# Electric mast lifter for servers

**Who and why**
- Data-centre technicians fit and remove heavy servers, today with two or three people.
- One person should wheel a server to its rack, raise it on a flat deck and slide it across.

**Load and reach**
- Lift 250 kg centred on the deck; refuse 350 kg.
- Take a 19-inch chassis: body 450 mm wide, 482.6 mm over the ears.
- Deck top from 180 mm or lower to 1,600 mm or higher.
- Full rise within 20 s, loaded; fine steps of 2 mm or less.
- 30 full loaded lifts per charge; recharge overnight from a 230 V BS 1363 socket.

**Size and moving**
- Pass an 850 mm door, measured at its widest.
- At most 1,050 mm long and 2,500 mm high (cable trays).
- At most 105 kg.
- Rolling push at most 100 N with rated load, deck lowered.

**Safety and environment**
- Stay upright with rated load at full height on a 3° slope.
- Hold the deck with the power off.
- No single break in the lifting drive may drop the load.
- Lowered onto an obstacle, the empty deck presses with at most 250 N.
- Indoors. An oil leak on a raised floor would close the aisle.

**Business**
- 600 a year.
- Factory cost £1,600 each; one-off tooling at most £15,000.
- Made by a sheet-metal and welding firm with a small machine shop. Its tumbler for deburring takes pieces up to 300 mm.

---

## What 250 kg ahead of a mast asks

The deck is 600 mm wide and 470 mm deep. The width covers the 482.6 mm ears, and the depth takes the 450 mm body turned sideways, so a server can leave over the front or a side. The deck's centre lies 370 mm ahead of the mast's back. Carriage, fork and deck weigh about 20 kg, so the drive lifts 2,450 + 200 = 2,650 N. About the lifting line the load tips with some 860 Nm, at every height. That moment sizes the guides, the mast's fixing and the legs.

## Legs under the deck

Without legs, ballast 200 mm behind the front axle would have to be 250 × 370 / 200 = 460 kg. So two legs reach forward under the deck, with castors 490 mm ahead of the mast's back. The castors sweep to 556 mm and the deck's edge lies at 605 mm, so the deck meets the rack first.

The deck must come low over the legs, so these are shallow: S355 tube, 40 high, 50 wide, 3 mm wall. A front castor bears up to about 127 kg of its rated 200. The worst moment at the leg's root is 1,150 N × 518 mm = 596 Nm, or 103 MPa.

## A mast in one piece

The 2,500 mm height limit decides this. A telescopic mast would travel lower, but needs a second set of tracks and chains. One fixed mast reaches the height with a total of 2,220 mm.

Two rolled 80 mm steel channels would weigh 2 × 8.6 kg/m × 1.98 m = 34 kg. An aluminium 6061-T6 extrusion of 3,640 mm² weighs about 18 kg, and its die also gives roller tracks, screw ribs and a rear chain duct. With mass this tight, the extrusion wins. Where its rear spine is cut away to stand against the housing, 860 Nm causes roughly 20 MPa.

The carriage runs on four 6202 bearings on axles 260 mm apart: 860 / 0.26 / 2 = 1.65 kN each. Two acetal wheels in the slot take sideways loads. Four steel angles hold the mast to the chassis, and a brace of 25 mm tube ties its back to the castor arms.

## Lifting without oil

A hydraulic cylinder is compact, but a leaking seal closes the aisle. A screw with 5 mm lead must turn at 850 rpm to climb 1,420 mm in 20 s. With a 16 mm core and 1.7 m between bearings it whirls at about 670 rpm; a thicker one costs more than chain. So the lift uses 08B roller chain, 18 kN strong. With 140 N from its tensioning spring it carries 2.79 kN, a margin of 6.5.

The 12-tooth lift sprocket has a pitch radius of 24.5 mm, so it needs 2,650 N × 0.0245 m = 65 Nm. Driving it directly would take a larger gearbox. A 12 to 30 tooth primary chain cuts the need to 26 Nm, within a stock 35 Nm worm gearmotor. At 110 rpm the deck rises 110 × 0.4 × 152.4 mm a minute, or 112 mm/s.

## Coming down on something

A plain keyed sprocket would let the motor drive the deck down with up to 35 × 2.5 / 0.0245 = 3.6 kN. A slack-chain switch could stop it, but must work every time. Instead a sprag freewheel sits inside the large sprocket. It locks to raise and hold; if the deck lands on something, the motor runs on idle. It is rated 138 Nm.

The worm locks itself, and a spring brake backs it up. Against a broken chain, a bought belt retractor on the mast's head catches the carriage. The head plate and mast carry both chain and belt. The force of a catch, and their strength under it, have still to be worked out.

## Fork and deck

The fork is a 12 mm S355 plate, a cross tube and two arms, on four M10 screws. With the fork's own weight, 700 Nm bends the plate where the carriage's lower edge supports it: 190 mm wide there, 153 MPa. A 15 mm nylon deck spares the servers' paint, and a folded 1 mm steel pan backs it.

## Making 600 a year for £1,600

The chassis, fork and carriage are laser-cut plate and sawn stock tube, welded and powder coated. This needs no moulds and suits the firm. Bores that share a pin are reamed in line after welding, and the countershaft runs in self-aligning bearings, because welded brackets are never quite true.

The rear cover could be injection moulded, but its tool would take most of the tooling money. Vacuum-formed ABS needs one raised tool, 3° of draft and large radii. The mast's die is the other main tooling cost. Sprockets are turned from C45, cut, broached and hardened.

Many small plates are tumbled. Pieces over 300 mm get a 0.3 mm milled chamfer where hands reach them.

Gearmotor, chains, freewheel, bearings, castors, retractor, two 12 V 20 Ah lithium iron phosphate batteries, charger, controller, pendant and label are bought. Braked rear castors are meant to hold the machine while a server slides across, which a test with 250 kg must show.

## Putting it together

Weld and coat the chassis, then fit castors. Build the drive on its own bracket, slide it in from behind and bolt it to the floor. Fit rollers and the sprung chain bolt to the carriage, slide it into the mast, and bolt the mast on. Add the head, thread the chain and pull it to its anchor. Brace, handle, retractor, fork and deck follow, then switches, wiring, batteries, cover and label. Last, run it empty and loaded, and set the overload cut-out.

## Check against the brief

**Load.** 250 kg: to be proved by a load test; the highest bending stress worked out here is 153 MPa, in S355. Refusing 350 kg: to be tested. That load needs 35.6 Nm before friction, above the motor's rating. The current gap is narrow, an estimated 37 A at 250 kg and 42 A at 300 kg, so each machine is set with weights.

**Chassis fit.** Met: 600 × 470 mm deck for a 450 mm body and 482.6 mm ears.

**Reach.** Met: 160 to 1,810 mm between the limit switches, where 180 to 1,600 is asked.

**Speed and steps.** Met on the motor's rated speed: about 16 s of the 20 allowed, for the whole 1,650 mm. A 0.2 s tap on a 2 s ramp gives about 1 mm; to be tested.

**Charge.** 30 lifts: to be tested. At 37 A, 16 s uses 0.16 Ah, so 30 rises take 5 Ah of 20, plus lowering. Overnight charging: met, about 7 h at 3 A plus topping up.

**Size.** Met: about 760 mm wide with the brake pedals turned outward (limit 850), 920 mm long with them trailing (1,050), and 2,220 mm high (2,500).

**Mass.** Not shown yet: the pieces add up to about 102 kg of the 105 allowed, which leaves just under 3 for wiring, paint and the trip strips still to come. Their masses have to be added up, and the machine weighed with all of them. With lead-acid batteries of the same size, 11.8 kg instead of 5, it would be 109 kg, 4% over. I keep the steel sections rather than thin the load path, and fit two lithium iron phosphate batteries of about 2.5 kg each. In series they must deliver 42 A, and they have their own charger, at extra cost.

**Push.** To be tested: 3,460 N × 0.025 is about 87 N.

**Slope.** Met: the joint centre of gravity lies about 197 mm behind the nearest front contact and, with the server's own centre 150 mm above the deck, 1.6 m up, so it tips at about 7°, beyond the 3° asked. That is too little for travelling raised; loads must travel lowered. A label on the mast's back, just above the handle, says so, as on other hand-pushed lifters, and asks for both rear castors to be braked before a load goes up.

**Holding with power off.** To be tested with worm and brake.

**Broken drive.** To be tested. The belt clamp's screws stand on washers and would bend in a hard catch. So two stops, welded to the carriage plate 0.2 mm above the bar's ends, take the belt's pull. The screws have 0.5 mm of play in the bar, and only hold it in place.

**Obstacle.** Met: about 200 N, the weight of the empty lift, against a limit of 250. A loaded deck still presses with its load, and protection from that is missed. Trip strips under the deck's rim and under the fork arms, which hang lower, must stop the lowering before a foot or hand is crushed, as on lifting tables. Two things have to be worked out. The strips must give by more than the 7 mm in which the deck brakes, though only 14 mm are left between its pan and the legs at the lower hard stop, and 10 mm above the front castors' bolts. And a cable must follow them over the whole rise.

**Environment.** No hydraulics. Drips from the gearbox and from chain lubricant are to be tested.

**Cost and tooling.** Not costed. Chain lift, stock sections, the formed cover and bought drive parts serve them. Before release, parts and labour must be priced against £1,600, the mast's die and the cover's tool against £15,000, and the shop's hours reckoned for 600 a year.

**Other weak spots.** The spring takes up 40 mm of chain stretch; then a pair of links must come out. Roller pressure on the aluminium track is an estimated 400 MPa, so wear needs a life test. The mast's foot is partly deburred by hand, for which the shop has no regular step; one must be added to its work plan.

The model that follows doesn't have the trip strips yet. They hold up its release.

design.py (build123d, millimetres) builds the pieces and their assembly, and ends with product, the parts list, where each made piece names the folder of its shop programs. Part 1 of 3:

FILE: design.py
"""Electric mast server lifter: 250 kg on a 470 x 600 deck, raised 1650 between its limit switches by a 24 V worm gearmotor and two roller chains.
It is driven through a freewheel, and so comes down by its own weight only."""

from math import asin, atan, atan2, cos, degrees, dist, hypot, pi, radians, sin, tan

from build123d import *


EDGE_BREAK = 0.3  # chamfer on the open cut edges of pieces too large to tumble

# Chassis. The mast's back and the housing's front lie in y = 0.
TRACK = 260  # legs and castors, each side of the middle
LEG_TUBE, LEG_Z, LEG_LENGTH, NOSE_ANGLE = (40, 50, 3), 100, 420, 45
POST_TUBE, BEAM_TUBE, BEAM_SLEEVE, POST_FOOT = (50, 60, 4), (40, 50, 3), (14, 9, 40), (46, 116, 4)
FLOOR_Z, FLOOR_T, ARM_T, ARM_W = 200, 5, 10, 50
FRONT_CASTOR_Y, REAR_CASTOR_Y, TONGUE_LENGTH = -490, 195, 95
SHANK_W, SHANK_DROP = 42, 0.5  # the tongue's shank: close to the leg's sides, and under its inside corners
SPACER = (44, 13, 20)
GUSSET, GUSSET_T, VENT_Z = (60, 45), 6, 171
POST_Z, ARM_Z = LEG_Z - LEG_TUBE[0] / 2, FLOOR_Z - ARM_T
TONGUE_Z = LEG_Z + LEG_TUBE[0] / 2 - LEG_TUBE[2] - SHANK_DROP - ARM_T
BEAM_HALF, BEAM_Z = TRACK - POST_TUBE[0] / 2, FLOOR_Z - FLOOR_T - BEAM_TUBE[1] / 2
FRONT_CASTOR = dict(wheel=75, width=30, height=TONGUE_Z, trail=28, head=54)
REAR_CASTOR = dict(wheel=125, width=32, height=ARM_Z - SPACER[2], trail=38, head=62)
PEDAL_PIVOT = (54, -25)

# Housing and cover
SHEET, HOUSING_DEPTH, HOUSING_H, HOUSING_FOOT, HOUSING_TOP = 2.5, 190, 437, 214, 171
LEAN = degrees(atan((HOUSING_FOOT - HOUSING_TOP) / HOUSING_H))
PANEL_Z = FLOOR_Z + HOUSING_H + SHEET
PANEL_SECTION = [(0, SHEET / 2), (208, SHEET / 2), (208, 20)]
COVER_Y, COVER_DEPTH, COVER_KNEE, COVER_TOP_DEPTH, COVER_WALL, COVER_DRAFT = 165, 82, 350, 56, 2.5, 3
CROWN_R, RIBS = 300, range(82, 340, 63)
COVER_SCREW_Y, COVER_SCREWS, RIVET_NUT_D = 177, (114, 226, 338), 7  # along the slanting side
CORD_GLANDS, LIMIT_GLAND, FRONT_GLAND = [(-100, 68), (100, 68)], (52, 24), (92, 430)
SWITCH_AT, GAUGE_AT, LAMP_AT, PANEL_SCREW = (80, 135), (-90, 105), (125, 100), 24

# Mast
MAST_W, MAST_D, MAST_WALL, MAST_Z, MAST_TOP = 160, 80, 4, BEAM_Z - BEAM_TUBE[1] / 2, 2120
SLOT, CHANNEL, LIP_Y, TRACK_Y = 80, 118, -72, -36.2  # the rollers stay clear of the channel's sides when an off-centre load tilts the carriage
SPINE_W, SPINE_D, SPINE_BACK, SPINE_Z = 60, 36, 9, PANEL_Z + 1.5
NOTCH_W, NOTCH_Z, NOTCH_R = 56, 2012, 10  # room for the head wheel
SCREW_Y, FLUTE_X = -25, 66  # the screw rib in each side, and the flute beside each front corner
ANGLE, ANGLE_LENGTH, ANGLE_Z, ANGLE_PITCH, ANGLE_BOLT_X = (50, 40, 5), 80, (186, 596), 50, 110  # the upper angles pull just under the top panel
HEAD_ANGLE, HEAD_ANGLE_LENGTH, HEAD_SCREW_DROP, HEAD_BOLT_X = (30, 40, 4), 50, 27, MAST_W / 2 + 18
HEAD_T, CAP_W, CAP_FRONT, CAP_BACK, CAP_H, CAP_T = 10, 94, -114, -10, 90, 1.5
CAP_SCREWS, RETRACTOR_BOLT_Y = [(-33, 7), (33, 7)], -28
SPOOL_R, SPOOL_FULL, SPOOL_H = 25, 38, 44  # the roll of webbing grows to R35.5 with the deck at the top
HEAD_Z = MAST_TOP + HEAD_T
CLIP_X, CLIP_Z, CLIP_REACH = 54, (850, 1350, 1900), 12
LIMIT_Z, LIMIT_SCREWS, LIMIT_T = (279, 1950), (10, 66), 30  # each opens about 17 before the hard stop; the controller brakes within 7
LIMIT_PUSH, LIMIT_TRAVEL = 4.5, 6.5  # the contact opens after 2

# Chain drive: ISO 606 08B
PITCH, ROLLER_D, LINK_H, TOOTH_W, SMALL_TEETH, LARGE_TEETH = 12.7, 8.51, 11.8, 7, 12, 30
SEAT_R, SEAT_ANGLE, FLANK_LENGTH, TOOTH_H = 4.35, 135, 5.5, 3.2  # ISO 606 tooth gap: the seat spans its angle less 90 / teeth; the tips stand over the pitch polygon
WHEEL_W, WHEEL_Y, PIN_D, PIN_PLAY, BUSH_D, BUSH_W, PRESS = 24, -11, 15, 0.05, 17, 20, 0.04
WHEEL_R = PITCH / 2 / sin(pi / SMALL_TEETH)
CHEEK_X, CHEEK_T = 12.5, 8
HEAD_WHEEL, FOOT_WHEEL, IDLER = (WHEEL_Y, 2083), (7, 106), (WHEEL_Y + 2 * WHEEL_R, 250)
GUARD_R, GUARD_SLOPE, GUARD_W, GUARD_T, GUARD_SCREWS = 38, 53, 48, 1.5, (16, 105)  # screws: from the wheel up the front, and up the ramp
COUNTERSHAFT, MOTOR, PRIMARY_X = (140, 281), (100, 402.2), 27.5
SHAFT_D, HUB_LENGTH, HUB_NOSE = 22, 24, 6
FREEWHEEL, FREEWHEEL_KEYWAY, CIRCLIP_GROOVE = (30, 62, 16), 2, (28.6, 1.6)  # CSK30 PP, DIN 471
KEY, FREEWHEEL_KEY, RING_KEY = (6, 6, 28, 3.5), (8, 5, 24, 3), (6, 4)  # DIN 6885: width, height, and the length and depth of the shaft's keyway
SEAT_TIGHT, HUB_PLAY, END_FLOAT, CLIP_PLAY = 0.01, 0.02, 1, 0.7  # ground bearing seats, ISO k5 to m5; play along shaft and pins, for the welded brackets
LEFT_X, RIGHT_X = -CHEEK_X - CHEEK_T, 48  # outer faces of the drive's side plates
MAIN_BEARING, ROLLER_BEARING = (20, 47, 18, 28.6), (15, 35, 11, 21.4)  # 2204, which aligns itself in the welded bracket, and 6202
SPIGOT_D, FLANGE_D, FLANGE_PCD, FLANGE_T, SHAFT_SLOT = 58, 88, 74, 8, 36
DRIVE_Z, DRIVE_FRONT, DRIVE_BACK = FLOOR_Z + FLOOR_T, 12, 196
DRIVE_BOLTS, CHAIN_SLOT = [(x, y) for x in (-46, 74) for y in (62, 172)], (107, 22, 30)
LIGHTENING = (44, [(58, 305)])
MOTOR_EARS, MOTOR_SLOT = [(y, z) for y in (-56, 85) for z in (-52, 52)], (-1, 7)

# Carriage, fork and deck, at the lower limit switch
STROKE = (-10, 1660)  # from hard stop to hard stop
CARRIAGE_Y, CARRIAGE_T, CARRIAGE_Z, CARRIAGE_H = -84, 12, MAST_Z - STROKE[0], 206
CARRIAGE_MID, FACE_Y = CARRIAGE_Z + CARRIAGE_H / 2, CARRIAGE_Y - CARRIAGE_T
ROLLER_X, WEB_X, AXLE_D, DOWEL_D = 44, 15, 16, 12
# Each roller bears 1.65 kN at rated load. The lower ones lie on the track and the upper ones on the lips, so that their play doesn't tilt the deck
AXLES = [(TRACK_Y - ROLLER_BEARING[1] / 2 - 0.1, 178), (LIP_Y + ROLLER_BEARING[1] / 2 + 0.1, 438)]
SIDE_WHEEL, SIDE_WHEEL_SPAN = (SLOT - 1.2, DOWEL_D + 0.2, 12), 156
CHAIN_Y, ANCHOR_Z, ANCHOR_T, ANCHOR_BAR, EYE_D = WHEEL_Y - WHEEL_R, 384, 12, (-26, -12), 4.5
BOLT_Y, SEAT, SEAT_Z, CHAIN_BOLT, LOAD_LINKS = FOOT_WHEEL[0] - WHEEL_R, (2 * WEB_X, 22, 6), 200, (10, 156, 22), 327
SPRING_D, SPRING_WIRE, SPRING_COILS, SPRING_FREE, SPRING_FITTED = 15, 2, 32, 140, 80
FORK_T, FORK_TOP, FORK_HALF, FORK_SCREWS = 12, 305, (110, 58), [(x, z) for x in (-40, 40) for z in (197, 290)]
FORK_TUBE, FORK_X, FORK_TIP = (40, 50, 2.5), 145, -555
DECK, DECK_R, DECK_Y, DECK_Z, DECK_SCREW = (600, 470, 15), 40, -370, 160, 152
DECK_NUT, DECK_NUT_HEAD = (9, 6, 15), 11  # countersunk rivet nuts in the arms
PAN_T, PAN_LENGTH = 1, 390
PAN_SECTION = [(-298, -12), (-298, -PAN_T / 2), (298, -PAN_T / 2), (298, -12)]
FORK_Z, FORK_Y = DECK_Z - DECK[2] - PAN_T - FORK_TUBE[1] / 2, FACE_Y - FORK_T - FORK_TUBE[0] / 2
DECK_SCREWS = [(x, y) for x in (-FORK_X, FORK_X) for y in (-DECK_SCREW, DECK_SCREW)]
BELT_W, BELT_T, BELT_SEAM = 48, 1.2, (40, 100)
CLAMP, CLAMP_R, CLAMP_Z, CLAMP_PITCH, CLAMP_GAP = (92, 24, 10), 4, 330, 68, 1.6
BELT_STOP, BELT_STOP_PLAY = (16, 16, 12), 0.2  # less than the clamp screws' play in the bar
STRIKER_Z, STRIKER_LENGTH, STRIKER_PITCH, STRIKER_DEPTH = 290, 35, 20, 13
STRIKER_SECTION = [(0, -27), (4, -27), (12, -11), (12, 11), (4, 27), (0, 27)]

# Brace and handle
TUBE_D, TUBE_WALL, BEND_R, GRIP_D, COLLAR = 25, 2, 45, 31, 3
MOUNT, MOUNT_PITCH, BRACE_MOUNT_Z, HANDLE_MOUNT_Z = (60, 104, 5), (40, 76), 1428, 1060
MOUNT_Y = SPINE_D + MOUNT[2]
BRACE_Y, BRACE_KNEE, BRACE_TOP = 158, 280, 1440
HANDLE_HALF, HANDLE_TOP, HANDLE_BAR, LUG_T = 220, (112, 1130), (200, 1008), 6
STEM_TUBE, STEM_SHORT = (25, 40, 2), 7
HOLDER_W, HOLDER_END, HOLDER_TILT, HOLDER_LEGS = 56, 16, 38, (72, 56)
PENDANT, BUTTON_AT, PENDANT_PLATE = (66, 125, 42), (15, 35), (48, 118)
PLUG_PINS = [(0, 11.1, 4, 8), (-11.1, -11.1, 6.35, 4), (11.1, -11.1, 6.35, 4)]  # BS 1363
LABEL, LABEL_Z = (50, 100, 0.5), 1240  # on the flat of the mast's spine, between the mounting plates

# Electrics
BATTERY, BATTERY_X, BATTERY_Y, STRAP_W, STRAP_T = (77, 181, 167), 144, 112, 25, 1.5
BATTERY_STOP = (44, 10, 5)
STRAP_SLOTS = [(s * BATTERY_X + hand * (BATTERY[0] / 2 + 3), BATTERY_Y) for s in (-1, 1) for hand in (-1, 1)]
CHARGER, CONTROLLER, CONTACTOR, BREAKER, TERMINALS, FUSE = (130, 70, 45), (120, 70, 35), (48, 45, 50), (32, 22, 20), (84, 22, 18), (44, 20, 22)
# Each unit stands upright on two studs inside the housing's front, and its terminals face the opening
UNITS = {CHARGER: (-140, 462), CONTROLLER: (140, 462), CONTACTOR: (60, 470), BREAKER: (145, 580), TERMINALS: (38, 565), FUSE: (62, 385)}
EARTH_AT = (-145, 585)
TAB, TAB_T = 8, 3  # from a unit's end to its stud
UNIT_STUDS = [(x, z + s * (size[0] / 2 + TAB)) for size, (x, z) in UNITS.items() for s in (-1, 1)]

LEFT, RIGHT, FRONT, BACK, DOWN, UP = (-1, 0, 0), (1, 0, 0), (0, -1, 0), (0, 1, 0), (0, 0, -1), (0, 0, 1)
SIDES = (-1, 1)
ON, UNDER = (Align.CENTER, Align.CENTER, Align.MIN), (Align.CENTER, Align.CENTER, Align.MAX)
CUT = Mode.SUBTRACT


def at(x, y, z, way=UP, across=None):
    """A place whose z axis points that way."""
    return Plane((x, y, z), x_dir=across, z_dir=way).location


def side(x, y=0, z=0):
    """A place for a plate that is sketched in y and z; its thickness runs to the right."""
    return at(x, y, z, RIGHT, BACK)


def face(y, x=0, z=0):
    """A place for a plate that is sketched in x and z; its thickness runs forward."""
    return at(x, y, z, FRONT, RIGHT)


def holes(d, places):
    with Locations(*places):
        Circle(d / 2, mode=CUT)


def drill(d, depth, places):
    """Holes that go into the piece against each place's z axis."""
    with Locations(*places):
        Cylinder(d / 2, depth, align=UNDER, mode=CUT)


def outline(*points):
    Polygon(*points, align=None)


def mirrored(points):
    """The right half of an outline, from the bottom up, with its left half."""
    return [*points, *[(-p[0], *p[1:]) for p in reversed(points)]]


def turned(*profile):
    """A round piece from its (radius, z) profile."""
    with BuildPart() as piece:
        with BuildSketch(Plane.XZ):
            outline(*profile)
        revolve(axis=Axis.Z)
    return piece.part


def ring(outer, bore, length):
    return turned((bore / 2, 0), (outer / 2, 0), (outer / 2, length), (bore / 2, length))


def rounded(corners):
    """A face from corners (x, y, radius)."""
    with BuildSketch() as shape:
        outline(*[c[:2] for c in corners])
        for x, y, r in corners:
            if r:
                fillet(shape.vertices().sort_by_distance((x, y, 0))[0], r)
    return shape.sketch


def folded(points, t):
    """The section of a folded sheet along its middle line; the inside radius is one thickness."""
    with BuildSketch() as section:
        with BuildLine():
            FilletPolyline(*points, radius=1.5 * t)
        trace(line_width=t)
    return section.sketch


def slots(d, travel, places):
    """Upright slots, in which a screw moves from travel[0] to travel[1]."""
    with Locations(*[(x, y + sum(travel) / 2) for x, y in places]):
        SlotCenterToCenter(travel[1] - travel[0], d, rotation=90, mode=CUT)


def box_tube(section, length, start=0, end=0):
    """Hollow section along z, with mitres across its width."""
    w, h, wall = section
    with BuildPart() as tube:
        with BuildSketch(Plane.XY.offset(-w)):
            RectangleRounded(w, h, wall + 2)
            RectangleRounded(w - 2 * wall, h - 2 * wall, 2, mode=CUT)
        extrude(amount=length + 2 * w)
        split(bisect_by=Plane((0, 0, 0), z_dir=(-tan(radians(start)), 0, 1)), keep=Keep.TOP)
        split(bisect_by=Plane((0, 0, length), z_dir=(-tan(radians(end)), 0, 1)), keep=Keep.BOTTOM)
    return tube.part


def angle_bar(section, length):
    w, h, wall = section
    with BuildPart() as bar:
        with BuildSketch():
            outline((0, 0), (w, 0), (w, wall), (wall, wall), (wall, h), (0, h))
        extrude(amount=length / 2, both=True)
    return bar.part


def bent_tube(points, d, bore):
    with BuildPart() as tube:
        with BuildLine() as path:
            FilletPolyline(*points, radius=BEND_R)
        with BuildSketch(Plane(points[0], z_dir=Vector(points[1]) - Vector(points[0]))):
            Circle(d / 2)
            Circle(bore / 2, mode=CUT)
        sweep(path=path.line)
    return tube.part


# ---------------------------------------------------------------- chassis

def make_leg():
    return box_tube(LEG_TUBE, LEG_LENGTH, end=NOSE_ANGLE)


def make_leg_nose():
    """Closes the leg's slanting end under the tongue."""
    with BuildPart() as nose:
        Box(LEG_TUBE[1] - 2, 37, SHEET, align=(Align.CENTER, Align.MIN, Align.MIN))
    return nose.part


def make_tongue():
    """Carries a front castor. Its shank is welded across the leg's tip and, through the open nose, to both of the leg's sides as far as its tail."""
    shoulder = -FRONT_CASTOR_Y - LEG_LENGTH - LEG_TUBE[0] / 2 - 1
    with BuildPart() as tongue:
        with BuildSketch():
            Circle(ARM_W / 2)
            outline(*mirrored([(ARM_W / 2, 0), (ARM_W / 2, shoulder), (SHANK_W / 2, shoulder), (SHANK_W / 2, TONGUE_LENGTH)]))
            holes(13, [(0, 0)])
        extrude(amount=ARM_T)
    return tongue.part


POST_VENT = at(0, -POST_TUBE[1] / 2, VENT_Z - POST_Z, FRONT)


def make_post():
    with BuildPart() as post:
        add(box_tube(POST_TUBE, ARM_Z - POST_Z))
        drill(6, POST_TUBE[2], [POST_VENT])
    return post.part


def make_post_foot():
    # Closes the post, and straps it to the leg's underside
    with BuildPart() as foot:
        with BuildSketch():
            RectangleRounded(*POST_FOOT[:2], 4)
        extrude(amount=POST_FOOT[2])
    return foot.part


BEAM_BOLTS = [at(-BEAM_TUBE[0] / 2, ANGLE_Z[0] - ANGLE_PITCH / 2 - BEAM_Z, BEAM_HALF + s * ANGLE_BOLT_X, LEFT) for s in SIDES]


def make_cross_beam():
    with BuildPart() as beam:
        add(box_tube(BEAM_TUBE, 2 * BEAM_HALF))
        drill(BEAM_SLEEVE[0] + 0.2, BEAM_TUBE[0], BEAM_BOLTS)
    return beam.part


def make_beam_sleeve():
    # Keeps the mast's bolts from crushing the beam
    return ring(*BEAM_SLEEVE)


def make_castor_arm():
    with BuildPart() as arm:
        with BuildSketch():
            Rectangle(ARM_W, REAR_CASTOR_Y, align=(Align.CENTER, Align.MIN))
            with Locations((0, REAR_CASTOR_Y)):
                Circle(ARM_W / 2)
            holes(13, [(0, REAR_CASTOR_Y)])
            holes(9, [(0, BRACE_Y)])
        extrude(amount=ARM_T)
    return arm.part


def make_gusset():
    reach, drop = GUSSET
    with BuildPart() as gusset:
        with BuildSketch():
            with BuildLine():
                Polyline((6, -drop), (0, -drop), (0, 0), (reach, 0), (reach, -6))
                RadiusArc((reach, -6), (6, -drop), -60)
            make_face()
        extrude(amount=GUSSET_T)
    return gusset.part


def make_castor_spacer():
    return ring(*SPACER)


def make_floor():
    """Carries the drive and batteries, and closes the cover from below."""
    with BuildPart() as floor:
        with BuildSketch():
            add(rounded(mirrored([(BEAM_HALF, 0, 0), (BEAM_HALF, HOUSING_DEPTH, 0), (208, HOUSING_DEPTH, 3), (208, COVER_Y + COVER_DEPTH - 3, 15)])))
            holes(11, DRIVE_BOLTS)
            with Locations((0, CHAIN_SLOT[0])):
                RectangleRounded(*CHAIN_SLOT[1:], 4, mode=CUT)
            with Locations(*STRAP_SLOTS):
                SlotOverall(STRAP_W + 8, 6, rotation=90, mode=CUT)
        extrude(amount=FLOOR_T)
    return floor.part


def make_battery_stop():
    # Keeps a battery from sliding under its strap
    with BuildPart() as stop:
        Box(*BATTERY_STOP, align=ON)
    return stop.part


RAMP = Vector(1, 0).rotate(Axis.Z, GUARD_SLOPE)


def guard_line(r, short=0):
    """From the mast's foot round the foot wheel, r from its centre, and up beside the chain to the floor."""
    top, floor = (z - FOOT_WHEEL[1] - short for z in (MAST_Z, FLOOR_Z - FLOOR_T))
    knee = r * tan(radians(GUARD_SLOPE / 2))
    return [(-r, top), (-r, -r), (knee, -r), (knee + (floor + r) / tan(radians(GUARD_SLOPE)), floor)]


def guard_screws(r, z):
    out = RAMP.rotate(Axis.Z, -90)
    on_ramp = out * r + RAMP * GUARD_SCREWS[1]
    return [at(-r, GUARD_SCREWS[0], z, LEFT), at(on_ramp.X, on_ramp.Y, z, out)]


CHEEK_TAPS, GUARD_LINE = (4, 12, guard_screws(GUARD_R, CHEEK_T / 2)), guard_line(GUARD_R + GUARD_T / 2, 1.5)
GUARD_HOLES = [place for s in SIDES for place in guard_screws(GUARD_R + GUARD_T, s * (CHEEK_X + CHEEK_T / 2))]


def make_foot_cheek():
    """Carries the foot wheel's pin and walls in the chain under the chassis; the top carries the mast and stops the carriage."""
    front, toe, knee, end = guard_line(GUARD_R)
    beam = BEAM_TUBE[0] - FOOT_WHEEL[0]
    with BuildPart() as cheek:
        with BuildSketch():
            add(rounded([(*front, 0), (*toe, 4), (*knee, 4), (*end, 0), (beam, end[1], 0), (beam, front[1], 0)]))
            holes(PIN_D, [(0, 0)])
        extrude(amount=CHEEK_T)
        drill(*CHEEK_TAPS)
    return cheek.part


def make_chain_guard():
    # Closes the gap between the foot cheeks in front, below and behind
    with BuildPart() as guard:
        with BuildSketch():
            add(folded(GUARD_LINE, GUARD_T))
        extrude(amount=GUARD_W / 2, both=True)
        drill(4.5, GUARD_T, GUARD_HOLES)
    return guard.part


HOUSING_BOLTS = [(s * ANGLE_BOLT_X, z - FLOOR_Z) for s in SIDES for z in (ANGLE_Z[0] + ANGLE_PITCH / 2, ANGLE_Z[1] - ANGLE_PITCH / 2, ANGLE_Z[1] + ANGLE_PITCH / 2)]
COVER_SCREW_PLACES = [Pos(s * HOUSING_FOOT, COVER_SCREW_Y, 0) * Rot(0, -s * LEAN, 0) * at(0, 0, up, (s, 0, 0)) for s in SIDES for up in COVER_SCREWS]


def make_housing():
    """Front and both slanting sides, folded from one sheet."""
    with BuildPart() as housing:
        for inset, mode in ((0, Mode.ADD), (SHEET, CUT)):
            across = inset / cos(radians(LEAN))
            with BuildPart(mode=mode) as block:
                with BuildSketch(Plane.XZ.offset(-inset)):
                    outline(*mirrored([(HOUSING_FOOT - across, 0), (HOUSING_TOP - across, HOUSING_H)]))
                extrude(amount=-HOUSING_DEPTH)
                fillet(block.edges().group_by(Axis.Y)[0].sort_by(SortBy.LENGTH)[-2:], 2 * SHEET - inset)
        drill(9, SHEET, [at(x, 0, z, FRONT) for x, z in HOUSING_BOLTS])
        drill(12.5, SHEET, [at(FRONT_GLAND[0], 0, FRONT_GLAND[1] - FLOOR_Z, FRONT)])
        drill(5.5, 2 * SHEET, COVER_SCREW_PLACES)
    return housing.part


PANEL_SCREWS = [(x + s * PANEL_SCREW, y) for x, y in (SWITCH_AT, GAUGE_AT) for s in SIDES]

def make_top_panel():
    with BuildPart() as panel:
        with BuildSketch(Plane.YZ):
            add(folded(PANEL_SECTION, SHEET))
        extrude(amount=HOUSING_TOP, both=True)
        with BuildSketch():
            with Locations((0, WHEEL_Y + WHEEL_R + 2)):
                RectangleRounded(28, 23, 3)  # the chain's way in
            for d, places in ((16.5, CORD_GLANDS), (12.5, [LIMIT_GLAND]), (30, [SWITCH_AT]), (8.2, [LAMP_AT]), (4.5, PANEL_SCREWS)):
                with Locations(*places):
                    Circle(d / 2)
            with Locations(GAUGE_AT):
                RectangleRounded(37, 21, 1.5)
        extrude(amount=SHEET, mode=CUT)
    return panel.part

def cover_body(inset):
    """The rear cover as a solid, lying on its rim with y up its height; inset by the wall it is the forming tool."""
    slope, knee = tan(radians(LEAN)), (COVER_DEPTH - COVER_TOP_DEPTH) / (HOUSING_H - COVER_KNEE)
    half, skirt, top = HOUSING_FOOT - SHEET - 0.5, 15, HOUSING_H - 2.5
    grow = skirt * tan(radians(COVER_DRAFT)) - inset
    back = lambda y: COVER_DEPTH - knee * max(y - COVER_KNEE, 0)
    rise = lambda y: 14.5 - y / 70
    crown = [(12, -3), (36, rise(36)), *[(y + step, rise(y) - sink) for y in RIBS for step, sink in ((-8, 0), (0, 4.5), (8, 0))],
             (COVER_KNEE, rise(COVER_KNEE)), (398, rise(398)), (418, -3)]
    with BuildPart() as body:
        with BuildSketch(Plane.XY.offset(-skirt)):
            outline(*mirrored([(half + grow + 14 * slope, -14 - grow), (half + grow - top * slope, top + grow)]))
        extrude(amount=skirt + COVER_DEPTH - inset, taper=COVER_DRAFT)
        split(bisect_by=Plane((0, COVER_KNEE, COVER_DEPTH), z_dir=(0, knee, 1)).offset(-inset), keep=Keep.BOTTOM)
        fillet([e for e in body.edges() if e.center().Z > 0 and (abs(e.center().X) > 1 or abs(e.center().Y - COVER_KNEE) > 5)], 16 - inset)
        with BuildSketch(Plane.YZ, mode=Mode.PRIVATE) as ribbed:
            outline((12, 30), (418, 30), *[(y, back(y) + h) for y, h in reversed(crown)])
            if inset:
                offset(amount=-inset, kind=Kind.INTERSECTION)
        axis = Axis((0, 0, COVER_DEPTH - CROWN_R), BACK)
        revolve(ribbed.sketch.rotate(axis, -20), axis, 40)
    return body.part


COVER_PLACE = at(0, COVER_Y, 0, BACK, LEFT)
COVER_HOLES = [COVER_PLACE.inverse() * place * Pos(0, 0, -SHEET) for place in COVER_SCREW_PLACES]


def make_cover():
    with BuildPart() as cover:
        add(cover_body(0))
        add(cover_body(COVER_WALL), mode=CUT)
        split(bisect_by=Plane.XY, keep=Keep.TOP)
        split(bisect_by=Plane((0, 1, 0), z_dir=BACK), keep=Keep.TOP)
        drill(RIVET_NUT_D, 8, COVER_HOLES)
    return cover.part


# ---------------------------------------------------------------- mast and head

def mast_section():
    """The outline and the hollows of the extrusion, as corners (x, y, radius)."""
    out, inner, rib = MAST_W / 2, MAST_W / 2 - MAST_WALL, MAST_W / 2 - 17
    pocket, track = SLOT / 2 + MAST_WALL, CHANNEL / 2 + MAST_WALL
    flute = [(FLUTE_X + x, deep - MAST_D, 1) for x, deep in ((-2.5, 0), (-1, 1), (1, 1), (2.5, 0))]
    shell = mirrored([(SLOT / 2, -MAST_WALL, 1), (SLOT / 2, TRACK_Y, 1), (CHANNEL / 2, TRACK_Y, 1), (CHANNEL / 2, LIP_Y, 1), (SLOT / 2, LIP_Y, 1),
                      (SLOT / 2, -MAST_D, 1), *flute, (out, -MAST_D, 9), (out, 0, 5), (SPINE_W / 2, 0, 0), (SPINE_W / 2, SPINE_D, 4)])
    front = [(track, MAST_WALL - MAST_D, 1.5), (inner, MAST_WALL - MAST_D, 5), (inner, SCREW_Y - 8, 1.5), (track, SCREW_Y - 8, 1.5)]
    rear = [(pocket, TRACK_Y + 6, 1.5), (rib, TRACK_Y + 6, 1.5), (rib, SCREW_Y + 8, 1.5), (inner, SCREW_Y + 8, 1.5), (inner, -MAST_WALL, 1.5), (pocket, -MAST_WALL, 1.5)]
    duct = mirrored([(SPINE_W / 2 - MAST_WALL, 0, 0), (SPINE_W / 2 - MAST_WALL, SPINE_D - SPINE_BACK, 1)])
    return shell, [duct, *[[(s * x, y, r) for x, y, r in hollow[::s]] for hollow in (front, rear) for s in SIDES]]


ANGLE_SCREW_Z = [z + s * ANGLE_PITCH / 2 for z in ANGLE_Z for s in SIDES]
LIMIT_SCREW_Z = [z - s * drop for z, s in zip(LIMIT_Z, SIDES) for drop in LIMIT_SCREWS]
MOUNT_BOLTS = [(sx * MOUNT_PITCH[0] / 2, z + sz * MOUNT_PITCH[1] / 2) for z in (BRACE_MOUNT_Z, HANDLE_MOUNT_Z) for sx in SIDES for sz in SIDES]
MAST_TAPS = [(8, 17, [at(s * MAST_W / 2, SCREW_Y, z - MAST_Z, (s, 0, 0)) for s in SIDES for z in (*ANGLE_SCREW_Z, MAST_TOP - HEAD_SCREW_DROP)]),
             (4, 17, [at(MAST_W / 2, SCREW_Y, z - MAST_Z, RIGHT) for z in LIMIT_SCREW_Z]),
             (6, SPINE_BACK, [at(x, SPINE_D, z - MAST_Z, BACK) for x, z in MOUNT_BOLTS]),
             (4, MAST_WALL, [at(CLIP_X, 0, z - MAST_Z, BACK) for z in CLIP_Z])]


def make_mast():
    shell, hollows = mast_section()
    with BuildPart() as mast:
        with BuildSketch():
            add(rounded(shell))
            for hollow in hollows:
                add(rounded(hollow), mode=CUT)
        extrude(amount=MAST_TOP - MAST_Z)
        Box(SPINE_W, SPINE_D, SPINE_Z - MAST_Z, align=(Align.CENTER, Align.MIN, Align.MIN), mode=CUT)  # the spine ends on the housing
        with BuildSketch(Plane.XZ.offset(-0.5)), Locations((0, MAST_TOP - MAST_Z)):
            RectangleRounded(NOTCH_W, 2 * (MAST_TOP - NOTCH_Z), NOTCH_R)
        extrude(amount=MAST_WALL + 0.5, mode=CUT)
        for tap in MAST_TAPS:
            drill(*tap)
    return mast.part


ANGLE_HOLES = [place for z in (-ANGLE_PITCH / 2, ANGLE_PITCH / 2) for place in (at(ANGLE_BOLT_X - MAST_W / 2, 0, z, FRONT), at(0, -SCREW_Y, z, LEFT))]
HEAD_ANGLE_HOLES = [at(HEAD_BOLT_X - MAST_W / 2, 0, 0, FRONT), at(0, HEAD_SCREW_DROP, 0, LEFT)]


def make_mast_angle():
    with BuildPart() as angle:
        add(angle_bar(ANGLE, ANGLE_LENGTH))
        drill(9, ANGLE[2], ANGLE_HOLES)
    return angle.part


def make_head_angle():
    with BuildPart() as angle:
        add(angle_bar(HEAD_ANGLE, HEAD_ANGLE_LENGTH))
        drill(9, HEAD_ANGLE[2], HEAD_ANGLE_HOLES)
    return angle.part


def make_head_plate():
    with BuildPart() as plate:
        with BuildSketch():
            add(rounded(mirrored([(MAST_W / 2 + 2, -88, 10), (HEAD_BOLT_X + 15, -58, 30), (HEAD_BOLT_X + 15, 8, 30), (40, 46, 10)])))
            holes(9, [(s * HEAD_BOLT_X, SCREW_Y) for s in SIDES])
            holes(10, [(0, RETRACTOR_BOLT_Y)])
            holes(6, CAP_SCREWS)
        extrude(amount=HEAD_T)
    return plate.part


def make_head_cheek():
    """Carries the head wheel's pin; the carriage's webs pass in front of it."""
    top = MAST_TOP - HEAD_WHEEL[1]
    with BuildPart() as cheek:
        with BuildSketch():
            add(rounded(mirrored([(20, -22, 12), (20, top, 0)])))
            holes(PIN_D, [(0, 0)])
        extrude(amount=CHEEK_T)
    return cheek.part


CAP_SECTIONS = (mirrored([(CAP_W / 2 - CAP_T / 2, 0), (CAP_W / 2 - CAP_T / 2, CAP_H - CAP_T / 2)]),
                [(CAP_FRONT + CAP_T / 2, 0), (CAP_FRONT + CAP_T / 2, CAP_H - CAP_T / 2), (CAP_BACK - CAP_T / 2, CAP_H - CAP_T / 2),
                 (CAP_BACK - CAP_T / 2, CAP_T / 2), (CAP_BACK + 26, CAP_T / 2)])


def make_cap():
    """A folded box over the retractor; its sides lap the edges of its front and back."""
    middle, length = (CAP_FRONT + CAP_BACK) / 2, CAP_BACK - CAP_FRONT
    with BuildPart() as cap:
        with BuildSketch(Plane.XZ.offset(-middle)):
            add(folded(CAP_SECTIONS[0], CAP_T))
        extrude(amount=length / 2 - 2 * CAP_T, both=True)
        with BuildSketch(Plane.YZ):
            add(folded(CAP_SECTIONS[1], CAP_T))
        extrude(amount=CAP_W / 2 - 2 * CAP_T, both=True)
        with Locations((0, middle)), GridLocations(CAP_W - CAP_T, 0, 2, 1):
            Box(CAP_T, length, CAP_H - 3 * CAP_T, align=ON)
        drill(6.6, CAP_T, [at(x, y, CAP_T) for x, y in CAP_SCREWS])
    return cap.part


# ---------------------------------------------------------------- chain drive

def pin_profile(grip, collar=0):
    """A headed pin with a groove for a DIN 6799 clip of 12; the collar keeps the wheel in line with the chain."""
    r, step = (PIN_D - PIN_PLAY) / 2, [(10 - PIN_PLAY / 2, 0), (10 - PIN_PLAY / 2, collar)] if collar else []
    head = 13 if collar else 10
    near, far = grip + CLIP_PLAY, grip + CLIP_PLAY + 1.35
    return [(0, -3), (head, -3), (head, 0), *step, (r, collar), (r, near), (6, near), (6, far), (r, far), (r, far + 2.5), (r - 0.5, far + 3), (0, far + 3)]


HEAD_PIN, IDLER_PIN = pin_profile(-2 * LEFT_X), pin_profile(RIGHT_X - LEFT_X, RIGHT_X - CHEEK_X)


def make_head_pin():
    return turned(*HEAD_PIN)


def make_idler_pin():
    return turned(*IDLER_PIN)


def make_drive_foot():
    with BuildPart() as foot:
        with BuildSketch():
            add(rounded([(-64, DRIVE_FRONT - 6, 6), (92, DRIVE_FRONT - 6, 6), (92, DRIVE_BACK + 6, 6), (-64, DRIVE_BACK + 6, 6)]))
            holes(11, DRIVE_BOLTS)
            with Locations((0, CHAIN_SLOT[0] + 4)):
                RectangleRounded(*CHAIN_SLOT[1:], 4, mode=CUT)
        extrude(amount=FLOOR_T)
    return foot.part


FLANGE_SCREWS = [(FLANGE_PCD / 2 * sin(radians(a)), FLANGE_PCD / 2 * cos(radians(a))) for a in (30, 150, 270)]
MOTOR_SCREWS = [(MOTOR[0] + y, MOTOR[1] + z) for y, z in MOTOR_EARS]


def drive_plate(top, pin):
    """A side of the drive bracket, sketched from the floor; the countershaft goes in from behind with its sprockets on."""
    with BuildSketch() as plate:
        add(rounded([(DRIVE_FRONT, DRIVE_Z, 0), (DRIVE_BACK, DRIVE_Z, 0), (DRIVE_BACK, top, 10), (DRIVE_FRONT, top, 10)]))
        holes(pin, [IDLER])
        with Locations(COUNTERSHAFT):
            Circle(SPIGOT_D / 2 + 0.15, mode=CUT)
            Rectangle(DRIVE_BACK, SHAFT_SLOT, align=(Align.MIN, Align.CENTER), mode=CUT)
            holes(6, FLANGE_SCREWS)
        holes(*LIGHTENING)
    return plate.sketch


def make_motor_plate():
    """The gearmotor is raised in its slots to tighten the primary chain."""
    with BuildPart() as plate:
        with BuildSketch():
            add(drive_plate(MOTOR[1] + 74, PIN_D))
            holes(76, [MOTOR])
            slots(9, MOTOR_SLOT, MOTOR_SCREWS)
        extrude(amount=CHEEK_T)
    return plate.part


def make_bearing_plate():
    with BuildPart() as plate:
        extrude(drive_plate(COUNTERSHAFT[1] + 58, 20), amount=CHEEK_T)
    return plate.part


def cap_profile():
    """The shoulder meets the bearing's outer ring only."""
    seat, width, boss = MAIN_BEARING[1] / 2, MAIN_BEARING[2] + END_FLOAT / 2, SPIGOT_D / 2
    return [(seat, -4), (boss, -4), (boss, 0), (FLANGE_D / 2, 0), (FLANGE_D / 2, FLANGE_T), (boss, FLANGE_T), (boss, width + 5), (boss - 1, width + 6),
            (0, width + 6), (0, width + 2), (20, width + 2), (20, width), (seat, width)]


def make_bearing_cap():
    with BuildPart() as cap:
        add(turned(*cap_profile()))
        drill(6.6, FLANGE_T, [at(x, y, FLANGE_T) for x, y in FLANGE_SCREWS])
    return cap.part


SHAFT_X, JOURNAL_R, FREEWHEEL_R = LEFT_X - MAIN_BEARING[2], (MAIN_BEARING[0] + SEAT_TIGHT) / 2, (FREEWHEEL[0] + SEAT_TIGHT) / 2
SHAFT_LENGTH, FREEWHEEL_X, HUB = RIGHT_X - LEFT_X + 2 * MAIN_BEARING[2], PRIMARY_X - FREEWHEEL[2] / 2, HUB_LENGTH + HUB_NOSE
CIRCLIP_X = FREEWHEEL_X + FREEWHEEL[2]
# Radius and right end of each step: journal, lift sprocket, collar, freewheel, groove, land, shoulder, journal
SHAFT_STEPS = [(JOURNAL_R, LEFT_X), ((SHAFT_D - HUB_PLAY) / 2, LEFT_X + HUB), (16.5, FREEWHEEL_X), (FREEWHEEL_R, CIRCLIP_X), (CIRCLIP_GROOVE[0] / 2, CIRCLIP_X + CIRCLIP_GROOVE[1]),
               (FREEWHEEL_R, RIGHT_X - 6), (13, RIGHT_X), (JOURNAL_R, SHAFT_X + SHAFT_LENGTH - 1)]
SHAFT_PROFILE = [(0, 0), (JOURNAL_R - 1, 0), *[(r, x - SHAFT_X) for (_, start), (r, end) in zip([(0, SHAFT_X + 1), *SHAFT_STEPS], SHAFT_STEPS) for x in (start, end)],
                 (JOURNAL_R - 1, SHAFT_LENGTH), (0, SHAFT_LENGTH)]
SHAFT_KEYS = [(KEY, SHAFT_D, LEFT_X + HUB / 2 - SHAFT_X), (FREEWHEEL_KEY, FREEWHEEL[0], PRIMARY_X - SHAFT_X)]


def key(sizes, d, z=0):
    """A round-ended key as it lies in a shaft of that diameter."""
    width, height, length, depth = sizes
    with BuildPart() as piece:
        with BuildSketch(Plane.YZ.offset(d / 2 - depth)), Locations((0, z)):
            SlotOverall(length, width, rotation=90)
        extrude(amount=height)
    return piece.part


def make_countershaft():
    with BuildPart() as shaft:
        add(turned(*SHAFT_PROFILE))
        for seat in SHAFT_KEYS:
            add(key(*seat), mode=CUT)
    return shaft.part


def pitch_radius(teeth):
    return PITCH / 2 / sin(pi / teeth)


# Teeth, bore, the hub's radius, its ends before and behind the teeth's front face, and the keyway's width and reach
HUB_OVER = (FREEWHEEL[2] - TOOTH_W) / 2
SMALL_SPROCKET = dict(teeth=SMALL_TEETH, bore=SHAFT_D, hub=17, front=-HUB_NOSE, back=HUB_LENGTH, keyway=(KEY[0], SHAFT_D / 2 + 2.8))
LARGE_SPROCKET = dict(teeth=LARGE_TEETH, bore=FREEWHEEL[1] - 2 * SEAT_TIGHT, hub=40, front=-HUB_OVER, back=17, keyway=(RING_KEY[0], FREEWHEEL[1] / 2 + 2.2))
CHAIN_WHEEL = dict(teeth=SMALL_TEETH, bore=BUSH_D, hub=16, front=(TOOTH_W - WHEEL_W) / 2, back=(TOOTH_W + WHEEL_W) / 2, keyway=None)


def sprocket_profile(teeth, bore, hub, front, back, **_):
    tip, r = round(pitch_radius(teeth) * cos(pi / teeth) + TOOTH_H, 1), bore / 2
    return [(r + 0.5, front), (hub, front), (hub, 0), (tip - 3, 0), (tip, 1), (tip, TOOTH_W - 1), (tip - 3, TOOTH_W), (hub, TOOTH_W), (hub, back - 1),
            (r + 2.5, back - 1), (r + 2.5, back), (r + 0.5, back), (r, back - 0.5), (r, front + 0.5)]


def flank_radius(teeth):
    """Midway between the limits of ISO 606."""
    return round(ROLLER_D * (0.12 * (teeth + 2) + 0.008 * (teeth ** 2 + 180)) / 2)


def tooth_gap(teeth):
    """Half of the gap on the x axis: its root, the seat's end, and the flank's end, beyond the tip."""
    roller, out, r = Vector(pitch_radius(teeth), 0), Vector(-1, 0).rotate(Axis.Z, (90 / teeth - SEAT_ANGLE) / 2), flank_radius(teeth)
    flank = roller + out * (SEAT_R + r) - out.rotate(Axis.Z, degrees(FLANK_LENGTH / r)) * r
    return [(p.X, p.Y) for p in (roller - Vector(SEAT_R, 0), roller + out * SEAT_R, flank)]


def sprocket(teeth, keyway, **sizes):
    root, seat, flank = tooth_gap(teeth)
    with BuildSketch() as gap:
        with BuildLine():
            RadiusArc(root, seat, SEAT_R)
            RadiusArc(seat, flank, -flank_radius(teeth))
            Line(flank, (flank[0] + 3, 0))
            mirror(about=Plane.XZ)
        make_face()
    with BuildPart() as wheel:
        add(turned(*sprocket_profile(teeth, **sizes)))
        with BuildSketch():
            with PolarLocations(0, teeth, 180 / teeth):
                add(gap.sketch)
        extrude(amount=TOOTH_W, mode=CUT)
        if keyway:
            Box(keyway[1], keyway[0], 2 * HUB, align=(Align.MIN, Align.CENTER, Align.CENTER), mode=CUT)
    return wheel.part


def make_small_sprocket():
    return sprocket(**SMALL_SPROCKET)


def make_large_sprocket():
    """Pressed and keyed on the freewheel's outer ring."""
    return sprocket(**LARGE_SPROCKET)


def make_chain_wheel():
    """A bushed idler sprocket."""
    return sprocket(**CHAIN_WHEEL)


# ---------------------------------------------------------------- carriage, fork and deck

SIDE_WHEEL_Z = [s * SIDE_WHEEL_SPAN / 2 for s in SIDES]
CARRIAGE_TAPS = {10: [(x, z - CARRIAGE_MID) for x, z in FORK_SCREWS], 8: [(s * CLAMP_PITCH / 2, CLAMP_Z - CARRIAGE_MID) for s in SIDES]}
STRIKER_TAPS = [at(MAST_W / 2, STRIKER_Z + s * STRIKER_PITCH / 2 - CARRIAGE_MID, CARRIAGE_T / 2, RIGHT) for s in SIDES]


def make_carriage_plate():
    with BuildPart() as plate:
        with BuildSketch():
            RectangleRounded(MAST_W, CARRIAGE_H, 6)
            holes(DOWEL_D - PRESS, [(0, z) for z in SIDE_WHEEL_Z])
            for d, places in CARRIAGE_TAPS.items():
                holes(d, places)
        extrude(amount=CARRIAGE_T)
        drill(5, STRIKER_DEPTH, STRIKER_TAPS)
    return plate.part


def make_carriage_web():
    # Reaches through the mast's slot to the axles, keeps the side wheels on their pins, and stops against the head plate
    # The notch lets the upper connecting link into the anchor
    neck, bar, top = (SIDE_WHEEL_SPAN - SLOT) / 2 + 2, CARRIAGE_Y + SIDE_WHEEL[2] + 1, MAST_TOP - STROKE[1]
    back, notch, slim, step = BOLT_Y + SEAT[1] / 2, CHAIN_Y - 7, CHAIN_Y - 2.5, ANCHOR_Z + ANCHOR_BAR[1] + 2
    with BuildPart() as web:
        with BuildSketch():
            add(rounded([(CARRIAGE_Y, CARRIAGE_MID - neck, 0), (bar, CARRIAGE_MID - neck, 2), (bar, CARRIAGE_Z, 2), (back, CARRIAGE_Z, 2), (back, step, 2), (notch, step, 5),
                         (notch, step + 32, 5), (slim, step + 40, 5), (slim, top, 2), (bar, top, 2), (bar, CARRIAGE_MID + neck, 2), (CARRIAGE_Y, CARRIAGE_MID + neck, 0)]))
            holes(AXLE_D, AXLES)
        extrude(amount=CHEEK_T)
    return web.part


ANCHOR_EYE = at(5.5, 0, ANCHOR_T / 2, RIGHT)


def make_chain_anchor():
    # Welded between the webs; its tongue is as wide as an inner link of ISO 606 08B, and takes the chain's upper end
    low, high = ANCHOR_BAR
    with BuildPart() as anchor:
        with BuildSketch():
            add(rounded(mirrored([(WEB_X, low, 0), (WEB_X, high, 0), (ANCHOR_EYE.position.X, high, 3), (ANCHOR_EYE.position.X, 6.4, 0)])))
        extrude(amount=ANCHOR_T)
        drill(EYE_D, 2 * ANCHOR_EYE.position.X, [ANCHOR_EYE])
    return anchor.part


def make_spring_seat():
    # Welded between the webs
    with BuildPart() as seat:
        with BuildSketch():
            Rectangle(*SEAT[:2])
            holes(CHAIN_BOLT[0] + 1, [(0, 0)])
        extrude(amount=SEAT[2])
    return seat.part


BOLT_EYE = at(CHAIN_BOLT[0] / 2, 0, 6, RIGHT)


def make_chain_bolt():
    # Takes the chain's lower end, which the freewheel keeps free of the motor's pull
    r, length = CHAIN_BOLT[0] / 2, CHAIN_BOLT[1]
    with BuildPart() as bolt:
        add(turned((0, 0), (r - 1, 0), (r, 1), (r, length - 1), (r - 1, length), (0, length)))
        drill(EYE_D, 2 * r, [BOLT_EYE])
    return bolt.part

def make_chain_spring():
    # Keeps the chain taut with 140 N, and takes up 40 of stretch and wear by itself; then a pair of links is taken out
    return ring(SPRING_D, SPRING_D - 2 * SPRING_WIRE, SPRING_FITTED)


AXLE_LENGTH = 2 * (ROLLER_X + ROLLER_BEARING[2])
AXLE_SEAT = ROLLER_BEARING[2] + 1
AXLE_PROFILE = [(0, 0), (7, 0), *[((ROLLER_BEARING[0] + SEAT_TIGHT) / 2, z) for z in (0.5, AXLE_SEAT)], ((AXLE_D - PIN_PLAY) / 2, AXLE_SEAT)]
ROLLER_SPACER = (20, AXLE_D + 0.2, ROLLER_X - WEB_X - CHEEK_T)


def make_roller_axle():
    return turned(*AXLE_PROFILE, *[(r, AXLE_LENGTH - z) for r, z in reversed(AXLE_PROFILE)])


def make_roller_spacer():
    return ring(*ROLLER_SPACER)


def make_side_wheel():
    return ring(*SIDE_WHEEL)


STRIKER_HOLES = [at(CARRIAGE_T / 2, s * STRIKER_PITCH / 2, STRIKER_LENGTH) for s in SIDES]

def make_striker():
    """Its ramps push the limit switches in."""
    with BuildPart() as striker:
        with BuildSketch():
            outline(*STRIKER_SECTION)
        extrude(amount=STRIKER_LENGTH)
        drill(5.5, STRIKER_LENGTH, STRIKER_HOLES)
    return striker.part


CLAMP_HOLES = [at(-CLAMP[2] / 2, 0, s * CLAMP_PITCH / 2, LEFT) for s in SIDES]


def make_belt_clamp():
    """A round-edged bar through the belt's sewn loop; it stands on two washers."""
    with BuildPart() as clamp:
        with BuildSketch():
            RectangleRounded(CLAMP[2], CLAMP[1], CLAMP_R)
        extrude(amount=CLAMP[0] / 2, both=True)
        drill(9, CLAMP[2], CLAMP_HOLES)
    return clamp.part


def make_belt_stop():
    # Welded above an end of the clamp's bar; takes the belt's pull off the screws
    with BuildPart() as stop:
        Box(*BELT_STOP, align=ON)
    return stop.part


def make_fork_plate():
    with BuildPart() as plate:
        with BuildSketch():
            add(rounded(mirrored([(FORK_HALF[0], -FORK_TUBE[1] / 2, 6), (FORK_HALF[1], FORK_TOP - FORK_Z, 8)])))
            holes(11, [(x, z - FORK_Z) for x, z in FORK_SCREWS])
        extrude(amount=FORK_T)
    return plate.part


def make_fork_tube():
    return box_tube(FORK_TUBE, 2 * FORK_X, 45, -45)


FORK_ARM_HOLES = [at(0, up * FORK_TUBE[1] / 2, FORK_Y - DECK_Y + s * DECK_SCREW, (0, up, 0)) for up in SIDES for s in SIDES]


def make_fork_arm():
    with BuildPart() as arm:
        add(box_tube(FORK_TUBE, FORK_Y - FORK_TIP, start=45))
        with Locations(*FORK_ARM_HOLES):  # in both walls, so that it serves either side
            CounterSinkHole(DECK_NUT[0] / 2, DECK_NUT_HEAD / 2, FORK_TUBE[2], 90)
    return arm.part


def make_deck_pan():
    """Backs the plastic deck; its flanges show under both side edges."""
    with BuildPart() as pan:
        with BuildSketch(Plane.XZ):
            add(folded(PAN_SECTION, PAN_T))
        extrude(amount=PAN_LENGTH / 2, both=True)
        drill(6.6, PAN_T, DECK_SCREWS)
    return pan.part


DECK_CHAMFER, DECK_SINK = 1, 13.6


def make_deck():
    """Takes a 19 inch chassis, 450 wide behind its ears."""
    with BuildPart() as deck:
        with BuildSketch():
            RectangleRounded(*DECK[:2], DECK_R)
        extrude(amount=-DECK[2])
        chamfer(deck.edges().group_by(Axis.Z)[-1], DECK_CHAMFER)
        with Locations(*DECK_SCREWS):
            CounterSinkHole(3.3, DECK_SINK / 2, counter_sink_angle=90)
    return deck.part


# ---------------------------------------------------------------- brace and handle

def brace_path():
    """Corners of the centre line, from the floor plate; the apex is that of the top bend's tangents."""
    knee, top = Vector(0, BRACE_Y, BRACE_KNEE - FLOOR_Z), Vector(0, MOUNT_Y + TUBE_D / 2, BRACE_TOP - FLOOR_Z)
    centre = (top - knee).length - BEND_R
    spread = atan(TRACK / centre) - asin(BEND_R / hypot(TRACK, centre))
    leg = [(TRACK, BRACE_Y, COLLAR), (TRACK, BRACE_Y, knee.Z)]
    return [*leg, tuple(knee + (top - knee).normalized() * (TRACK / tan(spread))), *mirrored(leg)[2:]]


def make_brace():
    return bent_tube(brace_path(), TUBE_D, TUBE_D - 2 * TUBE_WALL)


KNEE, APEX = (Vector(p) + Vector(0, 0, FLOOR_Z) for p in brace_path()[1:3])
LUG_AT = KNEE + (APEX - KNEE) * ((HANDLE_TOP[1] - KNEE.Z) / (APEX.Z - KNEE.Z))  # where the handle's ends pass the brace
BRACE_LEAN = atan((KNEE.Y - APEX.Y) / (APEX.Z - KNEE.Z))


def make_brace_lug():
    foot = LUG_AT.Y + TUBE_D / 2 / cos(BRACE_LEAN) - HANDLE_TOP[0]
    with BuildPart() as lug:
        with BuildSketch():
            Circle(TUBE_D / 2)
            outline((0, -TUBE_D / 2), (0, TUBE_D / 2), *[(foot - z * tan(BRACE_LEAN), z) for z in (TUBE_D / 2, -TUBE_D / 2)])
            holes(9, [(0, 0)])
        extrude(amount=LUG_T)
    return lug.part


def make_mount_plate():
    """Its slots take up the scatter of the bent and welded brace."""
    with BuildPart() as plate:
        with BuildSketch():
            RectangleRounded(*MOUNT[:2], 5)
            slots(6.6, (-2.5, 2.5), [(sx * MOUNT_PITCH[0] / 2, sz * MOUNT_PITCH[1] / 2) for sx in SIDES for sz in SIDES])
        extrude(amount=MOUNT[2])
    return plate.part


PLUG_PROFILE = [(4, 0), (TUBE_D / 2, 0), (TUBE_D / 2, COLLAR), (10.3, COLLAR), (10.3, 17), (9.3, 18), (4, 18)]


def make_tube_plug():
    # Welded into each end of brace and handle, and tapped M8
    return turned(*PLUG_PROFILE)


HANDLE_H, HANDLE_END = dist(HANDLE_TOP, HANDLE_BAR), LUG_AT.X + LUG_T / 2 + COLLAR
HANDLE_HOOP = [(HANDLE_HALF, 0, 0), (HANDLE_HALF, HANDLE_H, 0), (HANDLE_END, HANDLE_H, 0)]
HANDLE_PATH = [*reversed(HANDLE_HOOP), *[(-x, y, z) for x, y, z in HANDLE_HOOP]]
STEM_LENGTH = dist((MOUNT_Y, HANDLE_MOUNT_Z), HANDLE_BAR)
STEM_SLOPE = degrees(asin((HANDLE_MOUNT_Z - HANDLE_BAR[1]) / STEM_LENGTH))


def make_handle():
    return bent_tube(HANDLE_PATH, TUBE_D, TUBE_D - 2 * TUBE_WALL)


def make_stem():
    """Mitred to the mounting plate, and coped to the handle."""
    with BuildPart() as stem:
        add(box_tube(STEM_TUBE, STEM_LENGTH - STEM_SHORT, start=STEM_SLOPE))
        drill(TUBE_D, STEM_TUBE[1], [at(0, STEM_TUBE[1] / 2, STEM_LENGTH, BACK)])
    return stem.part


HOLDER_SECTION = [(-HOLDER_LEGS[0], -SHEET / 2), (-SHEET / 2, -SHEET / 2), (-SHEET / 2, -HOLDER_LEGS[1])]
PARKING = Pos(0, 0, -HOLDER_LEGS[1] / 2 - 1) * at(0, 0, 0, BACK, LEFT)


def make_pendant_holder():
    """Its long leg carries the pendant's plate; the mains plug is parked in the short one."""
    with BuildPart() as holder:
        with BuildSketch(Plane.YZ):
            add(folded(HOLDER_SECTION, SHEET))
        extrude(amount=HOLDER_W / 2, both=True)
        with BuildSketch(Plane(PARKING)):
            for x, y, w, h in PLUG_PINS:
                with Locations((x, y)):
                    Rectangle(w + 0.3, h + 0.3)
        extrude(amount=-SHEET, mode=CUT)
    return holder.part


def make_pendant_plate():
    # The pendant's magnet holds on it, and it reaches past the buttons
    with BuildPart() as plate:
        with BuildSketch():
            RectangleRounded(*PENDANT_PLATE, 6)
        extrude(amount=SHEET)
    return plate.part


# ---------------------------------------------------------------- bought: fasteners and bearings

ACROSS_FLATS = {4: 7, 6: 10, 8: 13, 10: 16, 12: 18}


def hexagon(af, height, bore=0):
    with BuildPart() as block:
        with BuildSketch():
            RegularPolygon(af / 2, 6, major_radius=False)
            if bore:
                Circle(bore / 2, mode=CUT)
        extrude(amount=height)
    return block.part


def screw(head, d, length, socket=0, top=0):
    with BuildPart() as piece:
        add(head)
        Cylinder(d / 2, length, align=UNDER)
        if socket:
            with Locations((0, 0, top - 0.4 * d)):
                add(hexagon(socket, d), mode=CUT)
    return piece.part


def hex_bolt(d, length):
    return screw(hexagon(ACROSS_FLATS[d], {6: 4, 8: 5.3, 10: 6.4, 12: 7.5}[d]), d, length)


def cap_screw(d, length):
    r, key = {4: (3.5, 3), 5: (4.25, 4), 6: (5, 5), 8: (6.5, 6), 10: (8, 8)}[d]
    return screw(turned((0, 0), (r, 0), (r, 0.9 * d), (0.9 * r, d), (0, d)), d, length, key, d)


def round_head_screw(d, length, across, high):
    r = across / 2
    return screw(turned((0, 0), (r, 0), (r, 0.3 * high), (0.8 * r, 0.7 * high), (0.5 * r, high), (0, high)), d, length, 0.55 * d, high)


def make_deck_screw():
    return screw(turned((0, 0), (0, -3.72), (3, -3.72), (6.72, 0)), 6, 30, 4)


def lock_nut(d):
    body, height = {4: (3.2, 5), 8: (6.8, 9.2), 10: (8.4, 11.4)}[d]
    with BuildPart() as nut:
        add(hexagon(ACROSS_FLATS[d], body, d))
        add(ring(0.9 * ACROSS_FLATS[d], d, height))
    return nut.part


def make_dome_nut():
    with BuildPart() as nut:
        add(hexagon(18, 9.6))
        Cylinder(8.5, 15.5, align=ON)
        with Locations((0, 0, 15.5)):
            Sphere(8.5)
        Cylinder(6, 14.4, align=ON, mode=CUT)
    return nut.part


def make_rivet_nut():
    return turned((2.5, 0), (5, 0), (5, -0.8), (RIVET_NUT_D / 2, -0.8), (RIVET_NUT_D / 2, -9), (2.5, -9))


def make_deck_nut():
    r, bore, head = DECK_NUT[0] / 2, DECK_NUT[1] / 2, DECK_NUT_HEAD / 2
    return turned((bore, 0), (head, 0), (r, head - r), (r, DECK_NUT[2]), (bore, DECK_NUT[2]))


def make_flange_nut():
    with BuildPart() as nut:
        add(hexagon(8, 5, 5))
        add(ring(11.8, 5, 1))
    return nut.part


def make_clip():
    with BuildPart() as clip:
        add(ring(23, 12, 1.3))
        Box(12, 10.2, 1.3, align=(Align.MIN, Align.CENTER, Align.MIN), mode=CUT)
    return clip.part

def make_dowel():
    return turned((0, 0), (4.8, 0), (6, 1.2), (6, 22.8), (4.8, 24), (0, 24))
